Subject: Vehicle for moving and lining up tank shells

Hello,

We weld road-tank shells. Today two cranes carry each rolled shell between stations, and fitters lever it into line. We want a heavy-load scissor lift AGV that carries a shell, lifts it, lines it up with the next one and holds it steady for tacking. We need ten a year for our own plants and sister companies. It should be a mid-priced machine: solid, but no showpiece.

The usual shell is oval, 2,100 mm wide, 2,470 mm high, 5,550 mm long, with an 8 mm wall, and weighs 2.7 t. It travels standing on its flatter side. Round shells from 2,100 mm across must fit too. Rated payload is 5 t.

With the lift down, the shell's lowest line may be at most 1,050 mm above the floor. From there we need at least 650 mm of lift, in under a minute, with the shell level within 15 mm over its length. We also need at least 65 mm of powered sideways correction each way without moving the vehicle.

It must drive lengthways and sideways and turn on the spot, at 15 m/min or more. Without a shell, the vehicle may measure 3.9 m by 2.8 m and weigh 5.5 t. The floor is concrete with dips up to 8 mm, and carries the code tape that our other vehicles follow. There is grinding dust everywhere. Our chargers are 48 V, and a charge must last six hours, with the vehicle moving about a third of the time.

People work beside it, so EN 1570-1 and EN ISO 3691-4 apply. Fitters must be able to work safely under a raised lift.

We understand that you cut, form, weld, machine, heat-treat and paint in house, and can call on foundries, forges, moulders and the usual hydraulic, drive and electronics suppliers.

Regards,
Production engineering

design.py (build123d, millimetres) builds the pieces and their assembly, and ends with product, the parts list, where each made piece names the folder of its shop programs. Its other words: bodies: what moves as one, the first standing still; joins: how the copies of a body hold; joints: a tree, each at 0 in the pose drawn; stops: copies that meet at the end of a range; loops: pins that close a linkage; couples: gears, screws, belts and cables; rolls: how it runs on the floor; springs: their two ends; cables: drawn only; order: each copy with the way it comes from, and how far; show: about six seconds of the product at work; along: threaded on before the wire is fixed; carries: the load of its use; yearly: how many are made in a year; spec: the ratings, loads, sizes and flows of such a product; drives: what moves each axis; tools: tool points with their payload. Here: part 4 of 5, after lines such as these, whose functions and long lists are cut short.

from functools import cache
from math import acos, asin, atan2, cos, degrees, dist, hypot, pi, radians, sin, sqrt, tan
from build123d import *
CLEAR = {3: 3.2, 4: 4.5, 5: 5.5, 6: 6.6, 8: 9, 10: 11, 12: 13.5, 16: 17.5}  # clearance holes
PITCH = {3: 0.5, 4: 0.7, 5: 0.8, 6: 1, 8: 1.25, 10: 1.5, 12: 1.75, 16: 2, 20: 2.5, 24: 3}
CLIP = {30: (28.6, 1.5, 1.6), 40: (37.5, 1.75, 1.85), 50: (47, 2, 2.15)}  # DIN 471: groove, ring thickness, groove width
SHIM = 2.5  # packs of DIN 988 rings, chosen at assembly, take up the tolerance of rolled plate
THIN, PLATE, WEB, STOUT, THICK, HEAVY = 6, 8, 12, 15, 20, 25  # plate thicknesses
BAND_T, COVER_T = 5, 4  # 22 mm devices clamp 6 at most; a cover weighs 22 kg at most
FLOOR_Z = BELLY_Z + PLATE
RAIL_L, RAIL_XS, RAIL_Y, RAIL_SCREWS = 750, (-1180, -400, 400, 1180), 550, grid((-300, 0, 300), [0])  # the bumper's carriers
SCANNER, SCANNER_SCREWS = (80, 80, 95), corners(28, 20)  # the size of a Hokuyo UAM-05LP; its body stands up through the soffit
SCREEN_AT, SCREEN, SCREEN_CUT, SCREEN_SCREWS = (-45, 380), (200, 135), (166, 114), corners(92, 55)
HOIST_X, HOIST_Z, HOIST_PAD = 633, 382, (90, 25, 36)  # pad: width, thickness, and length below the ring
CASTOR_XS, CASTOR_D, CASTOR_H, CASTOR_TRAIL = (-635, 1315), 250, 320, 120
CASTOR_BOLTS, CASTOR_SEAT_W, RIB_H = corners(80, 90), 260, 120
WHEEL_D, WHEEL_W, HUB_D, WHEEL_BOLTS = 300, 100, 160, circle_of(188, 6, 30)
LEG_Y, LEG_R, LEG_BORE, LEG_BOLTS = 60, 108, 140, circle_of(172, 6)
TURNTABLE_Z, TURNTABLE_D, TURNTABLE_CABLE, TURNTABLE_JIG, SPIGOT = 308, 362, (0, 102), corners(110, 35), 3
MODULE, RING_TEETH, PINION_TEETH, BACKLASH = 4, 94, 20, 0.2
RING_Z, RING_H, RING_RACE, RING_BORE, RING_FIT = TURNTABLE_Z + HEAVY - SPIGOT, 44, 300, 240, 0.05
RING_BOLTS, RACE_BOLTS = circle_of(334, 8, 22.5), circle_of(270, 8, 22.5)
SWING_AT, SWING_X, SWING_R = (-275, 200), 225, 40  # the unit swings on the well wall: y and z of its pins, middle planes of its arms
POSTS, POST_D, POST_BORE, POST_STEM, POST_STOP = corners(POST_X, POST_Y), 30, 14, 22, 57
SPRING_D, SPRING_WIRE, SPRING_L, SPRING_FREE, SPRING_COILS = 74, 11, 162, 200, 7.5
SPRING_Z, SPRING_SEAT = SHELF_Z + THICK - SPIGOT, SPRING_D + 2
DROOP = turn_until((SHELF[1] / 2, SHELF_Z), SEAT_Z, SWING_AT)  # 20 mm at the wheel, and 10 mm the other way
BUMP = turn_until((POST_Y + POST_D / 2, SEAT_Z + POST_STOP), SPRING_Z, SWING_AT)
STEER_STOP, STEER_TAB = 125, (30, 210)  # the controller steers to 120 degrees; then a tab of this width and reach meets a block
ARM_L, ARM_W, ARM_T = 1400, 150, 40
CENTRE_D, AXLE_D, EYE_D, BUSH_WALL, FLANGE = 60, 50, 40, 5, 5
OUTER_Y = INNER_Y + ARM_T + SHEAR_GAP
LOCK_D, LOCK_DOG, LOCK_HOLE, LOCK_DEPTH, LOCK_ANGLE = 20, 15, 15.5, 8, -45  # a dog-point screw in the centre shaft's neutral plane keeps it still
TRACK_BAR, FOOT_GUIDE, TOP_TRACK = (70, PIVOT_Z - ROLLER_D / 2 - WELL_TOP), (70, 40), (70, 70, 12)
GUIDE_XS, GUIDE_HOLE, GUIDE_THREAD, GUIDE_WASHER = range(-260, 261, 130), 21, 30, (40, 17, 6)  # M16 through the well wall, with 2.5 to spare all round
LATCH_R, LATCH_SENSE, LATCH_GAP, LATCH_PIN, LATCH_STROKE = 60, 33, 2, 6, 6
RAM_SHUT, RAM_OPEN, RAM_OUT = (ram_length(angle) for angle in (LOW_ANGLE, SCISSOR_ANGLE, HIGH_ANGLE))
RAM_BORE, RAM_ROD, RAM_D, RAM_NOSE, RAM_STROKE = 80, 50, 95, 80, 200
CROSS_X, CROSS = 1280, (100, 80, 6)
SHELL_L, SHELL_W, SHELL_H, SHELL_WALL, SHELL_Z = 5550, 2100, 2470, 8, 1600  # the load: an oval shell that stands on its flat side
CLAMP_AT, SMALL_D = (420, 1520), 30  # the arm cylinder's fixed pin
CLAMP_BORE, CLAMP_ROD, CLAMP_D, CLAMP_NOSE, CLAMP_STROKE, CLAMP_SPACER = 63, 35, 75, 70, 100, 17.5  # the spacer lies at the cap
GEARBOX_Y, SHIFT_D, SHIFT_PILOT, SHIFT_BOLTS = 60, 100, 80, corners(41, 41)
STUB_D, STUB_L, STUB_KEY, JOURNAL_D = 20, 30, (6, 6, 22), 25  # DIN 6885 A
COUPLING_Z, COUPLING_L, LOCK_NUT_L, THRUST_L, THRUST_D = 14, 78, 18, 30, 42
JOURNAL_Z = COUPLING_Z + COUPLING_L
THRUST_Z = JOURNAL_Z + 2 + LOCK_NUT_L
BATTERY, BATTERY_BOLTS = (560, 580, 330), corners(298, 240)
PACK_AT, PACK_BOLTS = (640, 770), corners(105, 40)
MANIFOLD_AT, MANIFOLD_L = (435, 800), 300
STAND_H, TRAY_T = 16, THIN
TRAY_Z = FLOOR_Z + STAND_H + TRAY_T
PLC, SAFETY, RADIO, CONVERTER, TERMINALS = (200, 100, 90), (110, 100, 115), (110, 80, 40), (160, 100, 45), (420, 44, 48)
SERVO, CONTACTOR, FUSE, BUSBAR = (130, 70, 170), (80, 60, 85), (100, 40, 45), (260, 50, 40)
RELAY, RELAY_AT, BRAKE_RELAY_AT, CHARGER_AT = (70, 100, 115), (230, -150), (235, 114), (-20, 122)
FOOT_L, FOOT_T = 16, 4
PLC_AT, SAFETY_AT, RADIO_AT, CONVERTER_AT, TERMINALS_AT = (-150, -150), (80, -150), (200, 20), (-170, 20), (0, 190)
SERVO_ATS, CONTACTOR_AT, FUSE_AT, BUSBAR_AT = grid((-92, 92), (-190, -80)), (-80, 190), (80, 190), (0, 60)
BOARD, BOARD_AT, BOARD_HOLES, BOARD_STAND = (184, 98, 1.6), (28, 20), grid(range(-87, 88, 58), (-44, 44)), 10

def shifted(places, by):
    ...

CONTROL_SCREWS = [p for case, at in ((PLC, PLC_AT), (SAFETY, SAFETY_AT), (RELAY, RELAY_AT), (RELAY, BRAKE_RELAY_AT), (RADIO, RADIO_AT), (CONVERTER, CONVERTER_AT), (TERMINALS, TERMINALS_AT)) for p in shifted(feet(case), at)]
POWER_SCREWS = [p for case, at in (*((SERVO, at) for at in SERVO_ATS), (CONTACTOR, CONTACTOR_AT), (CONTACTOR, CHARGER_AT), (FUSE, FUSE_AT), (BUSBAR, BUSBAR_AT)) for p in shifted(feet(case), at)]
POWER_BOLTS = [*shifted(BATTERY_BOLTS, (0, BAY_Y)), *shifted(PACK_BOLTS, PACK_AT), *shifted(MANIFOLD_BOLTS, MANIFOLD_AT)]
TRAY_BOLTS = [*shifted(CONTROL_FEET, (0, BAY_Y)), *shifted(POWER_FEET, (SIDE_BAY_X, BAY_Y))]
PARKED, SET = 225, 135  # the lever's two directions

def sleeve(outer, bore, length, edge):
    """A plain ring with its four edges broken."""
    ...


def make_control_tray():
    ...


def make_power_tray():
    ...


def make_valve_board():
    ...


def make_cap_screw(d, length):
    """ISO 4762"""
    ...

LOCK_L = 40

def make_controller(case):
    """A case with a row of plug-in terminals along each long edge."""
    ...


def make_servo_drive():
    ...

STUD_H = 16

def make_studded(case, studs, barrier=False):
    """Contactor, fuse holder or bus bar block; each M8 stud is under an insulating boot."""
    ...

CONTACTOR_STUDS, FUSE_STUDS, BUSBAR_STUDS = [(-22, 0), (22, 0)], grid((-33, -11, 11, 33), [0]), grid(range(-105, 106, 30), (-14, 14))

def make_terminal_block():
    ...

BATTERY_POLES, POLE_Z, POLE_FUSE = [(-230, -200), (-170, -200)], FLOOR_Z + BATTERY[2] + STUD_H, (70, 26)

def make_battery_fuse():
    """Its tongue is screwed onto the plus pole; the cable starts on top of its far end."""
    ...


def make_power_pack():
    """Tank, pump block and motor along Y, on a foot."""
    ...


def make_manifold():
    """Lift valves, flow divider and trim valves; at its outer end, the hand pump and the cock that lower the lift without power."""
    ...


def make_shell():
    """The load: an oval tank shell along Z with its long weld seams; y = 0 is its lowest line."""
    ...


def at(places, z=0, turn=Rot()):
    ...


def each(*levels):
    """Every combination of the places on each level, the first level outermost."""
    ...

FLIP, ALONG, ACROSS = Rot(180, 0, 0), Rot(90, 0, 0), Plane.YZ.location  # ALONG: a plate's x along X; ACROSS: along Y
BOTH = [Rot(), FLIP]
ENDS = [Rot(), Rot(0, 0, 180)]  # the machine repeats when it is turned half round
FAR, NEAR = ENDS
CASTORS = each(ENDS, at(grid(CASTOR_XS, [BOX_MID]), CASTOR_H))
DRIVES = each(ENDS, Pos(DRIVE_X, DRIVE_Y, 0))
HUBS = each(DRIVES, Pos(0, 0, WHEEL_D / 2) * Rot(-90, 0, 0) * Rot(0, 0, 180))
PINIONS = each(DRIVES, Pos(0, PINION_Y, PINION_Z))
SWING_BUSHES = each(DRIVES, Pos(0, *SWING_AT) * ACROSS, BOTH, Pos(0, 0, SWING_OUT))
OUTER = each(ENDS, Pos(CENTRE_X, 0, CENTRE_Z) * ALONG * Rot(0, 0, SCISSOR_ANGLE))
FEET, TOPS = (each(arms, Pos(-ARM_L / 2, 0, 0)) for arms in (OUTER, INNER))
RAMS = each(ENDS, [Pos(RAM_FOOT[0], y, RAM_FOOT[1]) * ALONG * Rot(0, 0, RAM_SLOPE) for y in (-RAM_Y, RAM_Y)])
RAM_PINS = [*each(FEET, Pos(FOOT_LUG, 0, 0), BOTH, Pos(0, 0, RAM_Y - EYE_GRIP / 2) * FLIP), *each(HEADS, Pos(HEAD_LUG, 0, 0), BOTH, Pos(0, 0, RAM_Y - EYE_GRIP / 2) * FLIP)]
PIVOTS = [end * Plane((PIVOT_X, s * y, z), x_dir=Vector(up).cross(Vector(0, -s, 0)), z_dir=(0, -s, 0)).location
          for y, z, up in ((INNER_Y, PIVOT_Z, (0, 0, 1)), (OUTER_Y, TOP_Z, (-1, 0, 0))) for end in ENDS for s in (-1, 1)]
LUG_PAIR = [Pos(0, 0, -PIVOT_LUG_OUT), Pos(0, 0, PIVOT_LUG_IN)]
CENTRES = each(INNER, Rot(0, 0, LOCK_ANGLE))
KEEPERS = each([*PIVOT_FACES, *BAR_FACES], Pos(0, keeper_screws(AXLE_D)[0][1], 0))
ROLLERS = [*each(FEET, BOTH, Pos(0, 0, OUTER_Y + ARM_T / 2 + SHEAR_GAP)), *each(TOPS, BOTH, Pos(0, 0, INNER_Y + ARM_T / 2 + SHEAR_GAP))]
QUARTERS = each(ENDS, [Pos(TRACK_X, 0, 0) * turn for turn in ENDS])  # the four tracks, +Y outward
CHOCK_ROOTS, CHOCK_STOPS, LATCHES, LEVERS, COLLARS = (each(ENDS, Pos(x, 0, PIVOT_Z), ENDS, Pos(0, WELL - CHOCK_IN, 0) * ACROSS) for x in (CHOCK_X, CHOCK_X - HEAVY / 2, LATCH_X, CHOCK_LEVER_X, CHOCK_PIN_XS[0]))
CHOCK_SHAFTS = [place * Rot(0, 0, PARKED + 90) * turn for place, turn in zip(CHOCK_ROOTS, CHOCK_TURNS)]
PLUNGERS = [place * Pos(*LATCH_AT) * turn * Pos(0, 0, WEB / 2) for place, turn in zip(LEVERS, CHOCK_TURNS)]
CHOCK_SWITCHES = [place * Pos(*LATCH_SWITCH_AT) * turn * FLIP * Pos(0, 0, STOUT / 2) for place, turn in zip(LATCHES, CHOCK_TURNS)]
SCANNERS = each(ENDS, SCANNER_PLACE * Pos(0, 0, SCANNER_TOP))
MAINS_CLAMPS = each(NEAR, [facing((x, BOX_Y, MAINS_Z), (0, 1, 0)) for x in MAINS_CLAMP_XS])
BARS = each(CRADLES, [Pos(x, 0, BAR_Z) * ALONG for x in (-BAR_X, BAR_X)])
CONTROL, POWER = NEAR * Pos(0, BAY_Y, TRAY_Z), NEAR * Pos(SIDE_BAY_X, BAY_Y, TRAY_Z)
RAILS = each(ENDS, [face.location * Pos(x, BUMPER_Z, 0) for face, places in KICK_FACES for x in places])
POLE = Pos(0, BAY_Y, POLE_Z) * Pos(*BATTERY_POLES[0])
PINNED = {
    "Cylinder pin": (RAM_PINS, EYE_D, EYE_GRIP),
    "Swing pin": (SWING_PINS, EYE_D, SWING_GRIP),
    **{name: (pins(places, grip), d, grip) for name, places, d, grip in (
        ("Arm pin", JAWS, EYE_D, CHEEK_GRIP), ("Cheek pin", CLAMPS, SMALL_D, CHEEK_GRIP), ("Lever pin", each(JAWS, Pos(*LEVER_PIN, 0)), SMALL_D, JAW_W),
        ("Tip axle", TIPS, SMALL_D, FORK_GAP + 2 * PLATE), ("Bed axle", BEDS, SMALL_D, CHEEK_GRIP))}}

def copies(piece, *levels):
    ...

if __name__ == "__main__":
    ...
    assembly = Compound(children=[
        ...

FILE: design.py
        POLE * make_battery_fuse(),  # Battery fuse-1
        POLE * Pos(0, 0, FOOT_T) * make_cap_screw(8, 16),  # Pole screw-1
        Pos(*PACK_AT, FLOOR_Z) * make_power_pack(),  # Power pack-1
        Pos(*MANIFOLD_AT, FLOOR_Z) * make_manifold(),  # Manifold-1
        *copies(make_cap_screw(8, 16), at(POWER_BOLTS, FLOOR_Z + PLATE)),  # Floor screw
        *copies(sleeve(18, 8.4, STAND_H, 0), NEAR, at(TRAY_BOLTS, FLOOR_Z)),  # Tray spacer
        *copies(make_cap_screw(8, 30), NEAR, at(TRAY_BOLTS, TRAY_Z)),  # Tray screw
        CONTROL * Pos(0, 0, -TRAY_T) * make_control_tray(),  # Control tray-1
        POWER * Pos(0, 0, -TRAY_T) * make_power_tray(),  # Power tray-1
        CONTROL * Pos(*PLC_AT, 0) * make_controller(PLC),  # PLC-1
        CONTROL * Pos(*SAFETY_AT, 0) * make_controller(SAFETY),  # Safety controller-1
        *copies(make_controller(RELAY), CONTROL, at([RELAY_AT, BRAKE_RELAY_AT])),  # Safety relay
        CONTROL * Pos(*RADIO_AT, 0) * make_controller(RADIO),  # Radio-1
        CONTROL * Pos(*CONVERTER_AT, 0) * make_controller(CONVERTER),  # Converter-1
        CONTROL * Pos(*TERMINALS_AT, 0) * make_terminal_block(),  # Terminal block-1
        *copies(make_servo_drive(), POWER, at(SERVO_ATS)),  # Servo drive
        *copies(make_studded(CONTACTOR, CONTACTOR_STUDS), POWER, at([CONTACTOR_AT, CHARGER_AT])),  # Contactor
        POWER * Pos(*FUSE_AT, 0) * make_studded(FUSE, FUSE_STUDS),  # Fuse-1
        POWER * Pos(*BUSBAR_AT, 0) * make_studded(BUSBAR, BUSBAR_STUDS, True),  # Bus bar-1
        *copies(make_cap_screw(5, 10), [*each(CONTROL, at(CONTROL_SCREWS, FOOT_T)), *each(POWER, at(POWER_SCREWS, FOOT_T))]),  # Unit screw
        *copies(sleeve(6, CLEAR[3], BOARD_STAND, 0), CONTROL, at(shifted(BOARD_HOLES, BOARD_AT))),  # Board spacer
        CONTROL * Pos(*BOARD_AT, BOARD_STAND) * make_valve_board(),  # Valve board-1
        *copies(make_cap_screw(3, 16), CONTROL, at(shifted(BOARD_HOLES, BOARD_AT), BOARD_STAND + BOARD[2])),  # Board screw

        Pos(0, 0, SHELL_Z) * ACROSS * make_shell(),  # Shell-1
    ])


# ---------------------------------------------------------------- product
def one(name, i=0):
    return f"{name}-{i + 1}"


def run(name, per, k=0):
    """The k-th set of per copies."""
    return [one(name, k * per + i) for i in range(per)]


def sets(k, counts):
    return [copy for name, per in counts.items() for copy in run(name, per, k)]


def spot(place, point=(0, 0, 0)):
    return [round(v, 4) + 0.0 for v in (place * Pos(*point)).position]


def way(place, v=(0, 0, 1)):
    return [round(b - a, 6) + 0.0 for a, b in zip(place.position, (place * Pos(*v)).position)]


X, Y, Z, DOWN = (1, 0, 0), (0, 1, 0), (0, 0, 1), (0, 0, -1)
RED, BLACK, GREY, ZINC = "#a51622 paint", "#17181a paint", "#55585c paint", "zinc steel"
S235, S355, CRMO, C45, BRONZE = "mild steel S235", "structural steel S355", "alloy steel 42CrMo4", "steel C45", "phosphor bronze"


def made(material, finish, *names):
    return {name: {"folder": name.lower().replace(" ", "_"), "material": material, "finish": finish} for name in names}


def bought(what, finish, grams, material="steel", threads=(), **words):
    return {"bought": what, "finish": finish, "material": material, "grams": grams, **({"threads": list(threads)} if threads else {}), **words}


def thread(d, z0, z1, places=((0, 0),), plane=Plane.XY, male=False, pitch=None):
    return [{"male": male, "d": d, "pitch": pitch or PITCH[d], "from": spot(plane.location, (x, y, z0)), "to": spot(plane.location, (x, y, z1))} for x, y in places]


def on_panel(what, finish, grams, d=22):
    return bought(what, finish, grams, "PC", thread(d, 0, -26, male=True, pitch=1.5 if d == 22 else 1))

def bush(d, length):
    return {"bought": f"flanged bronze bush with graphite plugs {d}x{d + 2 * BUSH_WALL}x{length + FLANGE}", "finish": "bronze", "material": BRONZE}


def shim(d):
    return {"bought": f"pack of shim rings DIN 988, bore {d}, {SHIM} thick as a mean", "finish": "steel", "material": "steel"}


def circlip(d):
    return {"bought": f"circlip DIN 471 {d}x{CLIP[d][1]}", "finish": "blackened steel", "material": "spring steel", "flexible": True}


CASTOR = f"kingpinless twin-wheel swivel castor 250x90, extended lead {CASTOR_TRAIL}, polyurethane, 4200 kg"
SLEWING = "four-point slewing bearing with outer gear m4 z94, sealed"
STEERING = "servo gearmotor 48 V 1 kW 3000 rpm, right-angle planetary gearbox 50:1, absolute encoder"
TRACTION = "servo gearmotor 48 V 1.5 kW 3000 rpm, two-stage planetary hub gearbox 120:1, encoder, 24 V spring brake 5 N m with latching, monitored hand release"
LIFT_RAM = f"hydraulic cylinder {RAM_BORE}/{RAM_ROD}, {RAM_STROKE} stroke, 28 MPa, with burst valve and normally closed poppet valve 24 V 0.8 A with pilot release"
ARM_RAM = f"hydraulic cylinder {CLAMP_BORE}/{CLAMP_ROD}, {CLAMP_STROKE} stroke less a {CLAMP_SPACER} mm spacer at the cap, 21 MPa, with lock valve and bushed eyes"
SHIFT_DRIVE = "servo gearmotor 48 V 400 W 3000 rpm with built-in drive, planetary gearbox 16:1, multi-turn absolute encoder, brake"
BALL_SCREW = "ball screw 32x10 with machined end, flanged nut and wipers"
SUPPORT = "motor bracket with sealed fixed support, paired angular thrust bearings 25x62, 29 kN"
SCREEN_UNIT = "touch screen 7 inch 24 V 6 W, with M4 brass inserts"
PLUNGER = f"spring-loaded indexing plunger GN 617, M12x1.5, pin {LATCH_PIN}"
PIECES = {
    **made(S355, RED, "Cross frame", "Arched frame", "Chock stop", "Latch plate", "Well wall", "End beam", "Floor rib", "Well floor", "Castor seat", "Seat bar", "Seat rib", "Hoist pad", "Track bar", "Foot guide", "Swing lug"),
    **made(S235, RED, "Rear band", "Panel band", "Skirt", "Kick rail", "Ledge", "Soffit", "Battery floor", "Control floor", "Deck frame", "Deck strip", "Castor cover", "Drive cover", "Switch cover", "Belly plate",
           "Seam cleat", "Seam bar", "Seam web", "Switch seat", "Switch pad"),
    **made("steel DC01", BLACK, "Finger cup"),
    **made(S355, "#c8a020 paint", "Chock", "Chock shaft", "Chock lever"),
    **made(S235, GREY, "Middle cover"),
    **made(S355, BLACK, "Corner post", "Rest post", "Pivot lug", "Float lug", "Sprung plate", "Swing arm", "Swing web", "Spring shelf", "Steering stop", "Pin stop", "Bar rib",
           "Turntable", "Wheel leg", "Gusset", "Outer arm", "Inner arm", "Foot tube", "Inner tube", "Centre tube", "Foot lug", "Head lug",
           "Side beam", "Frame end", "Cross member", "Top track", "Retainer", "Service plate", "Guide block", "Nut fork", "Cheek", "Bulkhead", "Inner wall", "Outer wall",
           "Cradle top", "Cradle end", "End cover", "Motor plate", "Motor rib", "Hose bridge", "Pinion guard", "Arm side", "Arm face", "Arm back", "Arm cap"),
    **made(S355, ZINC, "Fork base", "Fork cheek"),
    **made(S355, "blackened steel", "Keeper", "Nut carrier", "Centre spacer", "Axle spacer"),
    **made(CRMO, "blackened steel", "Centre shaft", "Pivot pin", "Foot axle", "Top axle", *PINNED),
    **made(S235, ZINC, "Control tray", "Power tray", "Scanner plate"),
    **made(CRMO, "chrome", "Guide bar"),
    **made(CRMO, "steel", "Pinion", "Track roller"),
    **made(C45, ZINC, "Spring post", "Spring cap", "Tip core", "Bed core"),
    **made("spring steel", "#c8a020 paint", "Spring"),
    **made("FR4", "green", "Valve board"),
    **{name: {"bought": f"ISO4762 {size}"} for size, names in {
        "M3x16": ["Board screw"], "M4x12": ["Screen screw"], "M5x10": ["Unit screw"], "M5x12": ["Encoder screw", "Service screw", "Socket screw", "Camera screw", "Switch screw", "Scanner screw"], "M6x20": ["Latch screw"],
        "M8x16": ["Floor screw", "Pole screw"], "M8x18": ["Fork screw"], "M8x25": ["Shift screw"], "M8x30": ["Steering screw", "Nut screw", "Tray screw"], "M8x35": ["Clamp screw"], "M8x45": ["Spacer screw"],
        "M10x25": ["Pinion screw"], "M10x30": ["Keeper screw", "Block screw"], "M10x35": ["Bracket screw"], "M12x35": ["Leg screw", "Wheel screw"], "M12x45": ["Race screw", "Ring screw"],
        "M16x40": ["Castor bolt", "Guide screw"], "M12x240": ["Post screw"]}.items() for name in names},
    "Cover screw": {"bought": "ISO10642 M5x10"}, "Seam screw": {"bought": "ISO10642 M5x12"}, "Bumper screw": {"bought": "ISO10642 M6x16"},
    "End screw": {"bought": "ISO7380 M8x12", "finish": ZINC}, "Belly screw": {"bought": "ISO7380 M8x12", "finish": ZINC},
    "Lock screw": bought(f"dog-point set screw to ISO 4028, M{LOCK_D}x{LOCK_L}, with locking patch", "blackened steel", 70, threads=thread(LOCK_D, LOCK_L, LOCK_D / 2, male=True)),
    "Guide washer": bought("heavy washer DIN 7349 17x40x6", ZINC, 48),
    "Chock pin": bought("spring pin 4x22 to ISO 8752", "blackened steel", 1.4, "spring steel"),
    "Plunger body": bought(PLUNGER, "blackened steel", 13, threads=thread(12, 0, -WEB, male=True, pitch=1.5)), "Plunger pin": bought(PLUNGER, "black plastic", 15),
    "Block shim": bought("peelable laminated shim 140x20x2", "stainless steel", 41, "stainless steel"),
    "Seam seal": bought("self-adhesive cellular EPDM strip 40x3, cut to length", "black rubber", 14, "foam"),
    "Cable clamp": bought("twin clamp DIN 3015-3 for 2 x 14, with cover plate", "#2f6b3a plastic", 70, "PP"),
    "Scanner spacer": bought("spacer sleeve 18x8.4x30", ZINC, 47),
    "Bracket pin": bought("spring pin 8x36 to ISO 8752", "blackened steel", 8, "spring steel"),
    "Bracket shim": bought("peelable laminated shim 96x28x1", "stainless steel", 20, "stainless steel"),
    "Coupling key": bought("parallel key DIN 6885 A 6x6x22", "steel", 6),
    "Coupling": bought("backlash-free jaw coupling 55x78, bores 20 with keyways, 60 N m", "aluminium", 330, "aluminium"),
    "Lock nut": bought("bearing lock nut M25x1.5", "blackened steel", 100, threads=thread(JOURNAL_D, 0, LOCK_NUT_L, pitch=1.5)),
    "Screw bracket": bought(SUPPORT, "blackened steel", 3900, threads=thread(8, 0, 16, SHIFT_BOLTS)), "Thrust rings": bought(SUPPORT, "steel", 270),
    "Key": bought("parallel key DIN 6885 A 8x7x32", "steel", 13),
    "Pinion washer": bought("shaft end washer 11x40x5", ZINC, 45),
    "Tip spacer": bought("support washer DIN 988 SS 30x40x2.5", "steel", 11),
    "Bed spacer": bought("spacer ring 30x40x5", "steel", 22),
    "Tray spacer": bought("spacer sleeve 18x8.4x16", ZINC, 25),
    "Board spacer": bought("spacer sleeve 6x3.2x10", "white plastic", 0.3, "PA6"),
    "Panel nut": bought("panel nut M22x1.5", "black plastic", 3, "PA6", thread(22, 0, 7, pitch=1.5)),
    "Aerial nut": bought("panel nut M12x1", "nickel", 8, "brass", thread(12, 0, 7, pitch=1)),
    "Centre bush": bush(CENTRE_D, ARM_T), "Pivot bush": bush(AXLE_D, ARM_T), "Roller bush": bush(AXLE_D, ARM_T), "Guide bush": bush(AXLE_D, THICK), "Arm bush": bush(EYE_D, STOUT),
    "Swing bush": bush(EYE_D, THICK), "Eye bush": bought("high-strength bronze bush with graphite plugs 40x50x50, 100 MPa", "bronze", 290, BRONZE),
    "Centre shim": shim(CENTRE_D), "Pivot shim": shim(AXLE_D), "Roller shim": shim(AXLE_D), "Lug shim": shim(EYE_D), "Bush shim": shim(EYE_D), "Eye shim": shim(SMALL_D), "Spacer shim": shim(SMALL_D),
    **{name: bought(what, "black rubber", grams, "rubber") for name, what, grams in (
        ("Grommet", "edge grommet 126x76", 25), ("Duct grommet", "edge grommet 100x70", 20), ("Rib grommet", "edge grommet 100x64", 20),
        ("Lift entry", "split cable entry grommet 40x320", 200), ("Floor entry", "split cable entry grommet 40x170, 10 ways", 100), ("Frame entry", "split cable entry grommet 40x170, 6 ways", 90),
        ("Well entry", "split cable entry grommet 300x70, blanked but for one way", 400),
        ("Hose entry", "split cable entry grommet 90x20", 20), ("Motor grommet", "cable grommet 20/10", 5), ("Lead grommet", "split cable entry grommet 24x62", 30), ("Turntable grommet", "split cable entry grommet 56x24", 35))},
    "Wire end": bought("wire end fitting M5", "stainless steel", 5, "stainless steel", thread(5, 0, -CROSS[2], male=True)),
    "Roller clip": circlip(AXLE_D),
    **{f"{pin.split()[0]} {name}": kind(d) for pin, (_, d, _) in PINNED.items() for name, kind in (("shim", shim), ("clip", circlip))},
    "Bed bearing inner": bought("ball bearing 6306-2RS 30x72x19", "steel", 110), "Bed bearing outer": bought("ball bearing 6306-2RS 30x72x19", "steel", 240),
    "Bearing inner": bought("ball bearing 6206-2RS 30x62x16", "steel", 70), "Bearing outer": bought("ball bearing 6206-2RS 30x62x16", "steel", 130),
    "Tip tyre": bought("polyurethane roller sleeve for bonding, 120x100, bore 92", "#d9622b plastic", 550, "polyurethane"),
    "Bed tyre": bought("polyurethane roller sleeve for bonding, 150x150, bore 120, 2100 kg", "black rubber", 1140, "polyurethane"),
    "Castor plate": bought(CASTOR, ZINC, 12500, threads=thread(16, 0, -20, CASTOR_BOLTS)), "Castor fork": bought(CASTOR, ZINC, 11000), "Castor wheels": bought(CASTOR, "#b5651d plastic", 30000, "cast iron"),
    "Slewing race": bought(SLEWING, "steel", 7800, threads=thread(12, RING_H, 6, RACE_BOLTS)), "Slewing gear": bought(SLEWING, "steel", 11000, threads=thread(12, 0, RING_H - 6, RING_BOLTS)),
    "Steering motor": bought(STEERING, "#2b2d30 paint", 9500), "Steering shaft": bought(STEERING, "steel", 700, threads=thread(10, 0, 26)),
    "Traction motor": bought(TRACTION, "#2b2d30 paint", 24000, threads=thread(12, LEG_Y, LEG_Y - 16, LEG_BOLTS)), "Traction hub": bought(TRACTION, "steel", 11000, threads=thread(12, 10, 28, WHEEL_BOLTS)),
    "Drive wheel": bought("drive wheel 300x100, polyurethane on steel, 2500 kg", "#b5651d plastic", 14000),
    "Lift barrel": bought(LIFT_RAM, BLACK, 12500), "Lift rod": bought(LIFT_RAM, "chrome", 9000),
    "Arm barrel": bought(ARM_RAM, BLACK, 5000), "Arm rod": bought(ARM_RAM, "chrome", 3800),
    "Shift gearbox": bought(SHIFT_DRIVE, "aluminium", 4500), "Shift motor": bought(SHIFT_DRIVE, "#1d2b24 paint", 5500), "Shift output": bought(SHIFT_DRIVE, "steel", 630),
    "Ball screw": bought(BALL_SCREW, "steel", 1900, threads=thread(JOURNAL_D, THRUST_Z + 3, JOURNAL_Z, male=True, pitch=1.5)), "Ball nut": bought(BALL_SCREW, "steel", 950),
    "Bumper": bought("safety contact edge 55x46 with snap foot, 8k2, cut to length", "black rubber", 6500, "rubber"),
    "Bumper rail": bought("carrier rail 26x8 for the contact edge, 750 long", "aluminium", 360, "aluminium"),
    "Legend plate": bought("legend plate 30x48 for 22 mm devices", "black plastic", 1, "ABS"),
    "Cable tie": bought("cable tie 8x200", "black plastic", 3, "PA6"),
    "Code camera": bought("code tape positioning camera, track, place and heading to 0.2 mm and 0.1 deg, CANopen, 24 V 6 W", "#30343a paint", 500, "aluminium"),
    "Hoist ring": bought("swivel load ring M24, 4 t", "#d9502b paint", 1400, threads=thread(24, 0, -BAND_T - HOIST_PAD[1], male=True)),
    "Scanner": bought("safety laser scanner 270 deg, 80x80x95, 24 V 6 W", "black plastic", 800, "PC", thread(5, 0, -10, SCANNER_SCREWS)),
    "Corner lamp": on_panel("LED dome lamp 22 mm, green, 24 V 2 W", "#19e68c plastic", 70),
    "Stop button": on_panel("emergency stop button 22 mm, 2 NC, 24 V 6 A", "#7a1015 plastic", 70),
    "Ready lamp": on_panel("LED pilot lamp 22 mm, green, 24 V 0.5 W", "#35503a plastic", 25),
    "Warning lamp": on_panel("LED pilot lamp 22 mm, amber, 24 V 0.5 W", "#ffc23c plastic", 25),
    "Power lamp": on_panel("LED pilot lamp 22 mm, red, 24 V 0.5 W", "#ff6070 plastic", 25),
    "Push button": on_panel("push button 22 mm, 1 NO, 24 V 6 A", "#6e2420 plastic", 40),
    "Buzzer": on_panel("panel sounder 22 mm, 24 V 1 W", "black plastic", 60),
    "Main switch": bought("lockable rotary battery isolator switch 48 V 300 A, with finger-safe terminal shroud", "#6a1018 plastic", 350, "PBT-GF30 V0"),
    "Aerial": on_panel("right-angle panel aerial 2.4 GHz", "white plastic", 40, 12),
    "Screen case": bought(SCREEN_UNIT, "black plastic", 550, "ABS", thread(4, 0, 7.5, SCREEN_SCREWS)), "Screen glass": bought(SCREEN_UNIT, "#3d8fd6 plastic", 70, "glass"),
    "Charge socket": bought("charging socket with flap, pilot contact and two auxiliary contacts, 48 V 100 A", "#4d6a4a plastic", 350, "PA6"),
    **{name: bought("inductive proximity switch M12, 4 mm range, 24 V, set by its lock nut", "nickel", 30, "brass", thread(12, 0, 1 - plate, male=True, pitch=1))
       for name, plate in (("Limit switch", FOOT_GUIDE[1]), ("Shift switch", STOUT), ("Chock switch", STOUT))},
    "Load sensor": bought("screw-in strain sensor M8 with plug, 24 V, 4-20 mA", "stainless steel", 80, "stainless steel", thread(8, 0, -PLATE, male=True)),
    "Wire encoder": bought("draw-wire encoder 1250 mm, two channels, CANopen Safety, 24 V", "aluminium", 900, "aluminium"),
    "Arm valve": bought("valve block with four 4/3 solenoid valves 24 V 1 A and a 16 MPa reducing valve", GREY, 8000),
    "Junction box": bought("CAN field box IP65, 24 V inputs, valve outputs on a 24 V supply of their own, 48 V feed-through 25 A", GREY, 900, "aluminium"),
    "Battery": bought("LiFePO4 battery 48 V 300 Ah, IP65, with BMS protection, thermistors, sleep and wake inputs", "#27406b paint", 150000, threads=thread(8, BATTERY[2] + STUD_H, BATTERY[2], BATTERY_POLES[:1])),
    "Battery fuse": bought("covered bolt-on battery fuse 80 V 250 A, breaks 20 kA", "#b02020 plastic", 250, "PBT-GF30 V0"),
    "Power pack": bought("hydraulic power pack 48 V 3 kW, 7 L/min at 18 MPa, 20 L tank, relief valve, starting contactor", "#d8d8d0 paint", 52000),
    "Manifold": bought("lift manifold with flow divider, four solenoid valves 24 V 1 A, hand pump and lowering cock", "aluminium", 14000, "aluminium"),
    "PLC": bought("PLC with CANopen, 24 V 15 W", "#40464d plastic", 700, "ABS V0"),
    "Safety controller": bought("two-channel safety controller 24 V 6 W", "#e6c619 plastic", 600, "ABS V0"),
    "Safety relay": bought("safety relay 24 V 2 W, two force-guided contacts in series on each of two paths of 10 A, feedback contact", "#e6c619 plastic", 450, "ABS V0"),
    "Radio": bought("radio receiver and wireless link 24 V 4 W", "black plastic", 300, "ABS V0"),
    "Converter": bought("DC/DC converter 48 V to 24 V 20 A", "aluminium", 900, "aluminium"),
    "Terminal block": bought("terminal strip with fuses, 24 V 20 A", "#9a9da0 plastic", 800, "PA6"),
    "Servo drive": bought("servo drive 48 V, 50 A, 100 A peak, CANopen, safe torque off, separate 24 V inputs for logic and brake", "#30343a paint", 1300, "aluminium"),
    "Contactor": bought("contactor with precharge 48 V 250 A, coil 24 V", "black plastic", 700, "PBT-GF30 V0"),
    "Fuse": bought("fuse box 80 V with fuses: drives 225 A, charging 125 A, converter 15 A", "#c9c4b8 plastic", 300, "PBT-GF30 V0"),
    "Bus bar": bought("two-pole bus bar block 48 V 300 A, with barrier, stud boots and a MIDI fuse of 30 to 100 A for each branch", "#8a2020 plastic", 1100, "PBT-GF30 V0"),
    "Shell": bought("oval tank shell 2100 x 2470 x 5550 x 8, the customer's work", "#b4b0a4 paint", 2700000, prop=True),
}

BODIES, JOINTS, JOINS, LOOPS, STOPS_AT, COUPLES, SPRINGS, DRIVEN, ORDER = {"chassis": []}, [], [], [], [], [], [], [], []


def joint(name, kind, on, members, place, axis=Z, **words):
    """A body and the joint that it moves on, under one name."""
    BODIES[name] = members
    JOINTS.append({"name": name, "type": kind, "on": on, "moves": name, "at": spot(place), "axis": way(place, axis), **words})


def loop(a, b, place, **words):
    LOOPS.append({"between": [a, b], "at": spot(place), "axis": way(place), **words})


def join(how, firsts, seconds):
    firsts, seconds = ([v] if isinstance(v, str) else v for v in (firsts, seconds))
    JOINS.extend([a, b, how] for a in firsts for b in seconds)


def put(names, *moves, place=Location()):
    """One step: the copies come in along the moves, which are counted from their place outward."""
    step = {"put": [names] if isinstance(names, str) else names}
    path = [way(place, move) for move in moves]
    if len(path) == 1:
        length = hypot(*path[0])
        return {**step, "from": [v / length for v in path[0]], "travel": length}
    return {**step, "path": path} if path else step


def up(length):
    return (0, 0, length)


def group(name, steps):
    return {"group": name, "steps": steps}


def kept(i, *onward):
    """An axle holder goes into its slot and is screwed down."""
    return [put(one("Keeper", i), (0, -8, 0), up(50), *onward, place=KEEPERS[i]), put(run("Keeper screw", 2, i), up(70), *onward, place=KEEPERS[i])]


def fitted(pin, i, travel, *onward):
    """A headed pin goes in; its shims and circlip follow from the other side."""
    head, kind = PINNED[pin][0][i], pin.split()[0]
    return [put(one(pin, i), up(travel), *onward, place=head), put(one(f"{kind} shim", i), up(-20), place=head), put(one(f"{kind} clip", i), up(-20), place=head)]


# Chassis: MAG-welded in a jig, then painted. Here and on the other weldments, lugs are bored first and welded on a mandrel, which holds
# them in line to 0.2; their pins have JIG_FIT of play
FRAMES, WALLS = ["Arched frame-1", *run("Cross frame", 2), "Arched frame-2"], run("Well wall", 2)
BANDS, FLOORS = ["Rear band-1", "Panel band-1"], ["Battery floor-1", "Control floor-1"]
join("weld", WALLS, [*FRAMES, *run("End beam", 2), *run("Floor rib", 2), "Well floor-1"])
join("weld", "Well floor-1", [*run("End beam", 2), *run("Floor rib", 2), *run("Track bar", 4), *run("Chock stop", 4), *run("Rest post", 4), *run("Pivot lug", 8)])
join("weld", "Ledge-1", "Ledge-2")
join("weld", "Kick rail-1", "Kick rail-2")
join("weld", "Switch seat-1", [WALLS[1], BANDS[1], "Deck frame-2", "Switch pad-1"])
chassis = [put(FRAMES), put(WALLS, up(480)), put([*run("End beam", 2), *run("Floor rib", 2)], up(400)), put("Well floor-1", up(320)), put(FLOORS, up(-60))]
for k, end in enumerate(ENDS):
    wall, outer, deck = WALLS[k], BANDS[k], one("Deck frame", k)
    seats, ribs = [*run("Castor seat", 2, k), *run("Seat bar", 2, k)], [*run("Seat rib", 4, k), *run("Seat rib", 2, 4 + k)]
    join("weld", [one("Ledge", k), one("Soffit", k), outer], FRAMES)
    join("weld", FLOORS[k], [wall, one("Kick rail", k), *(FRAMES[1:], FRAMES[:3])[k]])
    join("weld", one("Ledge", k), [one("Kick rail", k), one("Skirt", k), one("Corner post", k)])
    join("weld", one("Soffit", k), [one("Skirt", k), one("Corner post", k), outer])
    join("weld", wall, [outer, one("Skirt", k), deck, *seats, *ribs, *run("Swing lug", 4, k), *run("Chock stop", 4)[k::3 - 2 * k][:2], one("Seam cleat", 2 * k)])
    join("weld", outer, [deck, *seats, *ribs, *run("Hoist pad", 2, k), one("Seam cleat", 2 * k + 1)])
    join("weld", deck, sets(k, {"Hoist pad": 2, "Seam cleat": 2}))
    for seat, own in zip(seats, (ribs[:2], ribs[2:4], ribs[5], ribs[4])):
        join("weld", seat, own)
    chassis += [*(put(one(name, k), (0, 1300, 0), place=end) for name in ("Ledge", "Kick rail", "Skirt", "Soffit")), put(one("Corner post", k), (0, 200, 0), place=end),
                put(run("Swing lug", 4, k), (0, 30, 0), place=end), put(run("Pin stop", 2, 4 + k), (0, 90, 0), place=end), put(outer, (0, 900, 0), place=end), put(seats, up(250)), put(run("Hoist pad", 2, k), (0, -40, 0), up(250), place=end), put(ribs, up(220)),
                put(run("Seam cleat", 2, k), up(40)), *[put("Switch seat-1", up(40)), put("Switch pad-1", up(40))] * (end is NEAR), put(deck, up(40))]
chassis += [*(put(one("Chock stop", i), (-20, 0, 0), (0, 320, 0), place=place) for i, place in enumerate(CHOCK_STOPS)), put(run("Track bar", 4), up(320)),
            put(run("Rest post", 4), up(320)), put(run("Pivot lug", 8)[::2], up(320)), put(run("Pivot lug", 8)[1::2], up(320))]
ORDER += chassis
for k, end in enumerate(ENDS):
    join("snap", one("Bumper", k), run("Bumper rail", 6, k)[:len(RAIL_XS)])
    for i in range(6 * k, 6 * k + 6):
        ORDER += [put(one("Bumper rail", i), up(30), place=RAILS[i]), put(run("Bumper screw", len(RAIL_SCREWS), i), up(30), place=RAILS[i])]
    ORDER += [put(one("Bumper", k), (0, 1300, 0), place=end), put(one("Code camera", k), up(-180)), put(run("Camera screw", 2, k), up(-180)),
              group(f"scanner {k + 1}", [put(one("Scanner", k)), put(one("Scanner plate", k), up(20)), put(run("Scanner screw", 4, k), up(20))]), put(run("Scanner spacer", 2, k), up(320)),
              put(f"@scanner {k + 1}", up(55), (0, -9, 0), up(12), (0, -120, 0), up(320), place=SCANNERS[k]), put(run("Spacer screw", 2, k), up(320)), put(run("Hoist ring", 2, k), (0, 60, 0), place=end)]

# Service props. With the lift up, the fitter stands at the end of the well, pulls a knob and turns it up; it latches in both places.
# Set, a chock lies level with the roller's axis, between the roller and its stop, and takes 3.5 kN from the empty lift or 16 kN with the
# payload in plain compression: 45 MPa, and a tenth of its buckling load. Shaft, lever and latch carry only its weight.
for i, (place, plunger) in enumerate(zip(LATCHES, PLUNGERS)):
    name, latch, pin = f"chock {i + 1}", f"chock latch {i + 1}", one("Plunger pin", i)
    joint(name, "hinge", "chassis", [*sets(i, {"Chock": 1, "Chock shaft": 1, "Chock lever": 1, "Chock pin": 1, "Plunger body": 1}), one("Chock pin", 4 + i)], place, DOWN,
          range=[0, PARKED - SET], after={latch: LATCH_STROKE}, holds_by=[pin, one("Latch plate", i)])
    joint(latch, "slide", name, [pin], plunger, range=[0, LATCH_STROKE], holds_by=[one("Plunger body", i), pin])
    STOPS_AT += [*({"joint": name, "at": angle, "between": [one("Chock lever", i), WALLS[spot(place)[1] < 0]]} for angle in (0, PARKED - SET)),
                 *({"joint": latch, "at": travel, "between": [pin, one("Plunger body", i)]} for travel in (0, LATCH_STROKE))]
    join("weld", one("Chock", i), one("Chock shaft", i))
    join("press", run("Chock pin", 8)[i::4], one("Chock shaft", i))
    join("press", one("Chock pin", 4 + i), one("Chock lever", i))
    outward = way(place.inverse() * plunger, up(30))
    ORDER += [group(name, [put(one("Chock shaft", i)), put(one("Chock", i), up(-20)), put(one("Chock pin", i), (-40, 0, 0), place=CHOCK_SHAFTS[i]),
                           put(one("Latch plate", i), up(60), place=plunger), put(one("Chock switch", i), up(30), (-60, 0, 0), place=CHOCK_SWITCHES[i]), put(one("Chock lever", i), up(40), place=plunger),
                           put(one("Chock pin", 4 + i), (-60, 0, 0), place=CHOCK_SHAFTS[i]), put([one("Plunger body", i), pin], up(40), place=plunger)]),
              put(f"@{name}", outward, (0, 320, 0), place=place), put(run("Latch screw", 2, i), (400, 0, 0), (0, 300, 0), place=place)]
ORDER += [put(run("Cable clamp", len(MAINS_CLAMPS)), (0, -60, 0)), put(run("Clamp screw", len(MAINS_CLAMPS)), (0, -60, 0))]

# Castors: they swivel and roll freely, and carry what the sprung drive wheels leave: 37 kN each at most, when the loaded vehicle stands on two.
# Standing across the travel, at a friction of 0.6, they take 5.8 kN to swing with the 2.7 t shell and 8.4 kN with 5 t, for about two seconds;
# the drives pull 6.9 kN rated, and 12.7 kN sideways at their peak
for i, place in enumerate(CASTORS):
    joint(f"castor {i + 1}", "hinge", "chassis", [one("Castor fork", i)], place)
    joint(f"castor wheel {i + 1}", "hinge", f"castor {i + 1}", [one("Castor wheels", i)], place * Pos(-CASTOR_TRAIL, 0, CASTOR_D / 2 - CASTOR_H), way(place, Y))
    ORDER += [put(sets(i, {"Castor plate": 1, "Castor fork": 1, "Castor wheels": 1}), up(-300)), put(run("Castor bolt", 4, i), up(220))]

# Drive units: 1.5 kW x 120 gives 520 N m at the wheel; 1 kW x 50 x 94/20 gives 640 N m about the steering axis.
# Each unit hangs on a swing frame. Four springs of 80 N/mm and its weight press the wheel down with 13.8 kN, and with 7.4 kN at the full
# 20 mm of droop; rated pull needs 5.8 kN. Pull along X doesn't change that load; rated pull along Y changes it by up to 2.8 kN.
for k, place in enumerate(DRIVES):
    n, sprung = k + 1, f"suspension {k + 1}"
    joint(sprung, "hinge", "chassis", sets(k, {"Sprung plate": 1, "Swing arm": 2, "Swing web": 1, "Swing bush": 2, "Spring shelf": 2, "Steering stop": 2, "Pinion guard": 1,
                                               "Slewing race": 1, "Race screw": 8, "Steering motor": 1, "Steering screw": 4}), place * Pos(SWING_X, *SWING_AT), X, range=[-DROOP, BUMP])
    joint(f"steering {n}", "hinge", sprung, sets(k, {"Slewing gear": 1, "Ring screw": 8, "Turntable": 1, "Turntable grommet": 1, "Wheel leg": 1, "Gusset": 2, "Traction motor": 1, "Leg screw": 6}), place * Pos(0, 0, RING_Z + RING_H / 2), range=[-STEER_STOP, STEER_STOP])
    joint(f"pinion {n}", "hinge", sprung, sets(k, {"Steering shaft": 1, "Key": 1, "Pinion": 1, "Pinion washer": 1, "Pinion screw": 1}), PINIONS[k] * Pos(0, 0, 80))
    joint(f"traction {n}", "hinge", f"steering {n}", sets(k, {"Traction hub": 1, "Drive wheel": 1, "Wheel screw": 6}), Pos(spot(HUBS[k])), Y)
    COUPLES.append({"follows": f"pinion {n}", "drive": f"steering {n}", "ratio": -RING_TEETH / PINION_TEETH, "between": [one("Pinion", k), one("Slewing gear", k)]})
    STOPS_AT += [{"joint": sprung, "at": -DROOP, "between": [one("Spring shelf", 2 * k), one("Seat bar", 2 * k)]}, {"joint": sprung, "at": BUMP, "between": [one("Spring shelf", 2 * k), one("Spring post", 4 * k + 3)]},
                 *({"joint": f"steering {n}", "at": angle, "between": [one("Turntable", k), stop]} for angle, stop in zip((STEER_STOP, -STEER_STOP), run("Steering stop", 2, k)))]
    SPRINGS += [{"copy": spring, "from": [sprung, spot(place, (*post, SPRING_Z))], "to": ["chassis", spot(place, (*post, SPRING_Z + SPRING_L))]} for spring, post in zip(run("Spring", 4, k), POSTS)]
    DRIVEN += [{"joint": f"traction {n}", "by": [one("Traction motor", k), one("Traction hub", k)], "rated": 520, "peak": 1040, "speed": 127, "brake": True},
               {"joint": f"steering {n}", "by": [one("Steering motor", k), one("Steering shaft", k)], "rated": 640, "peak": 1280, "speed": 25, "brake": False}]
    join("weld", one("Turntable", k), [one("Wheel leg", k), *run("Gusset", 2, k)])
    join("weld", one("Wheel leg", k), run("Gusset", 2, k))
    join("weld", one("Sprung plate", k), [one("Pinion guard", k), one("Swing web", k), *run("Swing arm", 2, k)])
    for i in (2 * k, 2 * k + 1):
        join("weld", one("Swing arm", i), [one("Swing web", k), one("Spring shelf", i), one("Steering stop", i)])
        join("weld", one("Swing lug", 2 * i), one("Pin stop", 8 + i))
        join("press", one("Swing arm", i), one("Swing bush", i))
    ORDER += [
        group(f"sprung plate {n}", [put(one("Sprung plate", k)), put(run("Swing arm", 2, k), up(-20)), put(one("Swing web", k), up(-220)), put(run("Spring shelf", 2, k), up(-50)), put(run("Steering stop", 2, k), up(-60)),
                                    put(one("Pinion guard", k), up(-20)), *(put(one("Swing bush", i), up(40), place=SWING_BUSHES[i]) for i in (2 * k, 2 * k + 1))]),
        group(f"steering gear {n}", [put(sets(k, {"Steering motor": 1, "Steering shaft": 1})), put(one("Key", k), (30, 0, 0), up(-60), place=place), put(one("Pinion", k), up(-60)), put(one("Pinion washer", k), up(-20)), put(one("Pinion screw", k), up(-40))]),
        group(f"drive unit {n}", [put(one("Turntable", k)), put(one("Wheel leg", k), up(-30)), put(run("Gusset", 2, k), (0, 200, -200), place=place), put(one("Turntable grommet", k), up(40)),
                                  put(sets(k, {"Slewing race": 1, "Slewing gear": 1}), up(30)), put(run("Ring screw", 8, k), up(-300)),
                                  put(sets(k, {"Traction motor": 1, "Traction hub": 1}), up(-520), place=HUBS[k]), put(run("Leg screw", 6, k), up(280), place=HUBS[k]),
                                  put(one("Drive wheel", k), up(-260), place=HUBS[k]), put(run("Wheel screw", 6, k), up(-230), place=HUBS[k]),
                                  put(f"@sprung plate {n}", up(SPIGOT + 2), (0, 12, 0), up(240), place=place), put(run("Race screw", 8, k), up(160)), put(f"@steering gear {n}", up(150)), put(run("Steering screw", 4, k), up(120))]),
        put(f"@drive unit {n}", (0, 20, 0), up(560), place=place), put(run("Lug shim", 2, k), up(-160)), *fitted("Swing pin", 2 * k, 90), *fitted("Swing pin", 2 * k + 1, 90),
        put(run("Spring post", 4, k), up(260)), put(run("Spring", 4, k), up(230)), put(run("Spring cap", 4, k), up(80)), put(run("Post screw", 4, k), up(300))]

# Scissors: 80 mm bore at 18 MPa gives 90 kN a cylinder; lowered and at full load each needs about 70 kN, which bends the centre shaft to 230 MPa.
# A pair that is held while the other lowers sees 26 MPa. The arms are bored singly and welded in pairs on mandrels; no bush's seat is near a seam.
ON_BOTH_ARMS = {"Axle spacer": 2, "Roller shim": 2, "Roller clip": 2, "Cylinder pin": 2, "Pin stop": 2, "Cylinder shim": 2, "Cylinder clip": 2}
for k, end in enumerate(ENDS):
    n, inner, outer = k + 1, f"inner arms {k + 1}", f"outer arms {k + 1}"
    joint(inner, "hinge", "chassis", sets(k, {"Inner arm": 2, "Inner tube": 2, "Centre tube": 1, "Head lug": 4, "Centre shaft": 1, "Lock screw": 1, "Centre spacer": 2, "Centre shim": 2, "Pivot bush": 2, "Top axle": 1})
          + sets(2 + k, ON_BOTH_ARMS), PIVOTS[2 * k])
    joint(outer, "hinge", inner, sets(k, {"Outer arm": 2, "Foot tube": 1, "Foot lug": 4, "Centre bush": 2, "Foot axle": 1, **ON_BOTH_ARMS}) + run("Pivot bush", 2, 2 + k), OUTER[k] * Pos(0, 0, OUTER_Y))
    if k == 0:
        joint("upper frame", "hinge", outer, [*sets(0, {"Side beam": 2, "Frame end": 2, "Cross member": 2, "Hose bridge": 2, "Hose entry": 4, "Frame entry": 1, "Wire end": 2, "Top track": 4, "Retainer": 4, "Float lug": 4, "Service plate": 1, "Arm valve": 1, "Junction box": 1, "Service screw": 4,
                                                     "Guide block": 8, "Guide bush": 8, "Block shim": 8, "Block screw": 16, "Nut fork": 4, "Nut carrier": 2, "Ball nut": 2, "Nut screw": 8, "Cable tie": 1}),
                                              *run("Pivot lug", 4, 2), *sets(1, {"Pivot shim": 4, "Pivot pin": 4, "Keeper": 4, "Keeper screw": 8})], PIVOTS[4])
    else:
        loop("upper frame", outer, PIVOTS[6] * LUG_PAIR[1], type="slot", along=list(X))
    for i in (2 * k, 2 * k + 1):
        for j, on, track, name in ((i, outer, "chassis", f"foot roller {i + 1}"), (4 + i, inner, "upper frame", f"top roller {i + 1}")):
            middle = ROLLERS[j] * Pos(0, 0, ARM_T / 2)
            joint(name, "hinge", on, sets(j, {"Track roller": 1, "Roller bush": 1}), middle)
            loop(track, name, middle, type="slot", along=list(X))
            join("press", one("Track roller", j), one("Roller bush", j))
        rod_name = "lift" if i == 0 else f"lift rod {i + 1}"
        joint(f"lift barrel {i + 1}", "hinge", outer, [one("Lift barrel", i), one("Eye bush", 2 * i)], RAMS[i])
        joint(rod_name, "slide", f"lift barrel {i + 1}", [one("Lift rod", i), one("Eye bush", 2 * i + 1)], RAMS[i] * Pos(RAM_SHUT - RAM_NOSE - 30, 0, 0), X, **({"range": [RAM_SHUT - RAM_OPEN, RAM_OUT - RAM_OPEN]} if i == 0 else {}))
        loop(rod_name, inner, RAMS[i] * Pos(RAM_OPEN, 0, 0))
        join("press", one("Inner arm", i), one("Pivot bush", i))
        join("press", one("Outer arm", i), [one("Centre bush", i), one("Pivot bush", 4 + i)])
        join("press", one("Lift barrel", i), one("Eye bush", 2 * i))
        join("press", one("Lift rod", i), one("Eye bush", 2 * i + 1))
        join("weld", one("Foot lug", 2 * i), one("Pin stop", i))
        join("weld", one("Head lug", 2 * i), one("Pin stop", 4 + i))
    tubes = sets(k, {"Inner tube": 2, "Centre tube": 1})
    join("weld", run("Inner arm", 2, k), tubes)
    join("weld", one("Centre tube", k), run("Head lug", 4, k))
    join("weld", one("Foot tube", k), [*run("Outer arm", 2, k), *run("Foot lug", 4, k)])
    arms = OUTER[k]
    side = lambda names, i, length: put(names, up(length if i % 2 == 0 else -length), place=arms)
    lugs = lambda name, first: [*(side(run(name, 4, k)[i], 1, 600) for i in (1, 0, 2, 3)), *(put(one("Pin stop", j), up(20), place=RAM_PINS[j]) for j in (first, first + 1))]
    steps = [put(one("Outer arm", 2 * k)), side(one("Foot tube", k), 1, 50), *lugs("Foot lug", 2 * k), side(one("Outer arm", 2 * k + 1), 1, 50),
             *(side(one("Pivot bush", 4 + i), i, 70) for i in (2 * k, 2 * k + 1)), *(side(one("Centre bush", i), i + 1, 70) for i in (2 * k, 2 * k + 1)),
             put(f"@inner arms {n}", (0, 1000, 0), place=arms), *(put(run(name, 2, k), (0, 150, 0), place=arms) for name in ("Centre spacer", "Centre shim")),
             side(one("Centre shaft", k), 0, 700), put(one("Lock screw", k), (60, 0, 0), place=CENTRES[k]), side(one("Foot axle", k), 0, 780), side(one("Top axle", k), 0, 700)]
    for i in (2 * k, 2 * k + 1):
        for j in (i, 4 + i):
            ORDER.append(group(f"roller {j + 1}", [put(one("Track roller", j)), side(one("Roller bush", j), i + 1, 60)]))
            steps += [side(one("Axle spacer", j), i, 100), side(one("Roller shim", j), i, 80), side(f"@roller {j + 1}", i, 120), side(one("Roller clip", j), i, 70)]
        ORDER.append(group(f"ram {i + 1}", [put(sets(i, {"Lift barrel": 1, "Lift rod": 1})), put(run("Eye bush", 2, i), up(70), place=RAMS[i])]))
        steps += [put(f"@ram {i + 1}", (0, 200, 0), (-1000, 600, 0), place=RAMS[i]), *(step for j in (i, 4 + i) for step in fitted("Cylinder pin", j, 104, (0, 400 if i % 2 else -400, 0)))]
    ORDER += [group(f"inner arms {n}", [put(one("Inner arm", 2 * k)), side(tubes, 1, 50), *lugs("Head lug", 4 + 2 * k), side(one("Inner arm", 2 * k + 1), 1, 50),
                                        *(side(one("Pivot bush", i), i, 70) for i in (2 * k, 2 * k + 1))]),
              group(f"scissor {n}", steps)]
DRIVEN.append({"joint": "lift", "by": ["Lift barrel-1", "Lift rod-1"], "rated": 360000, "peak": 360000, "speed": 5, "brake": True})
STOPS_AT += [{"joint": "lift", "at": RAM_SHUT - RAM_OPEN, "between": ["Cross member-1", "Rest post-4"]}, {"joint": "lift", "at": RAM_OUT - RAM_OPEN, "between": ["Lift rod-1", "Lift barrel-1"]}]


def pinned(i):
    return [put(one("Pivot shim", i), (0, 120, 0), place=PIVOTS[i]), put(one("Pivot pin", i), up(130), place=PIVOTS[i]), *kept(i)]


# Upper frame. The guide blocks are bored singly; on the welded frame they are lined up on mandrels, shimmed and screwed down.
BEAMS, TOP_LUGS = run("Side beam", 2), [*run("Pivot lug", 4, 2), *run("Float lug", 4)]
join("weld", BEAMS, [*run("Frame end", 2), *run("Cross member", 2), *run("Hose bridge", 2), "Service plate-1"])
for k in range(2):
    join("weld", one("Frame end", k), TOP_LUGS[4 * k:4 * k + 4])
    join("weld", BEAMS[k], [*run("Nut fork", 2, k), *run("Top track", 4)[k::3 - 2 * k][:2], *run("Retainer", 4)[k::3 - 2 * k][:2]])
for i in range(8):
    join("press", one("Guide block", i), one("Guide bush", i))
ORDER += [group("upper frame", [put(BEAMS), put([*run("Cross member", 2), *run("Hose bridge", 2), "Service plate-1"], up(200)), put(run("Top track", 4), up(120)), put(run("Frame end", 2), up(220)),
                                put(TOP_LUGS[::2], up(200)), put(TOP_LUGS[1::2], up(200)), put(run("Nut fork", 4), up(30)), put(run("Retainer", 4), up(-30)),
                                put(run("Block shim", 8), up(30)), put(run("Guide block", 8), up(30)), *(put(one("Guide bush", i), up(50), place=place) for i, place in enumerate(each(BARS, BOTH))), put(run("Block screw", 16), up(120)),
                                put(["Arm valve-1", "Junction box-1"], up(260)), put(run("Service screw", 4), up(260)), put("Frame entry-1", up(260)), put(run("Hose entry", 4), (20, 0, 0)), put(run("Wire end", 2), up(-20))])]

# Each scissor, tilted, runs its top rollers into the open ends of the tracks, and is swung up and pinned. The whole is lowered into the well and pinned.
# The foot guides are then laid on a gauge bar and screwed tight; by friction alone each holds 70 kN, where a roller lifts with 16.
ORDER += [group("lift table", [put("@upper frame"), *({**put(f"@scissor {k + 1}", (200, 0, 0), up(-400), place=end), "turn": {"at": spot(TOPS[k]), "axis": way(end, Y), "angle": 12}} for k, end in enumerate(ENDS)),
                               *(step for i in range(4, 8) for step in pinned(i))]),
          put("@lift table", up(600)), *(step for i in range(4) for step in pinned(i))]
for i, place in enumerate(QUARTERS):
    ORDER += [put(one("Foot guide", i), up(200), (0, 900, 0), place=place),
              *(put(run(name, len(GUIDE_XS), i), (0, 200, 0), (10 if i % 2 else -10, 0, 0), up(200), place=place) for name in ("Guide washer", "Guide screw"))]
ORDER.append(put(run("Limit switch", 4), up(200)))
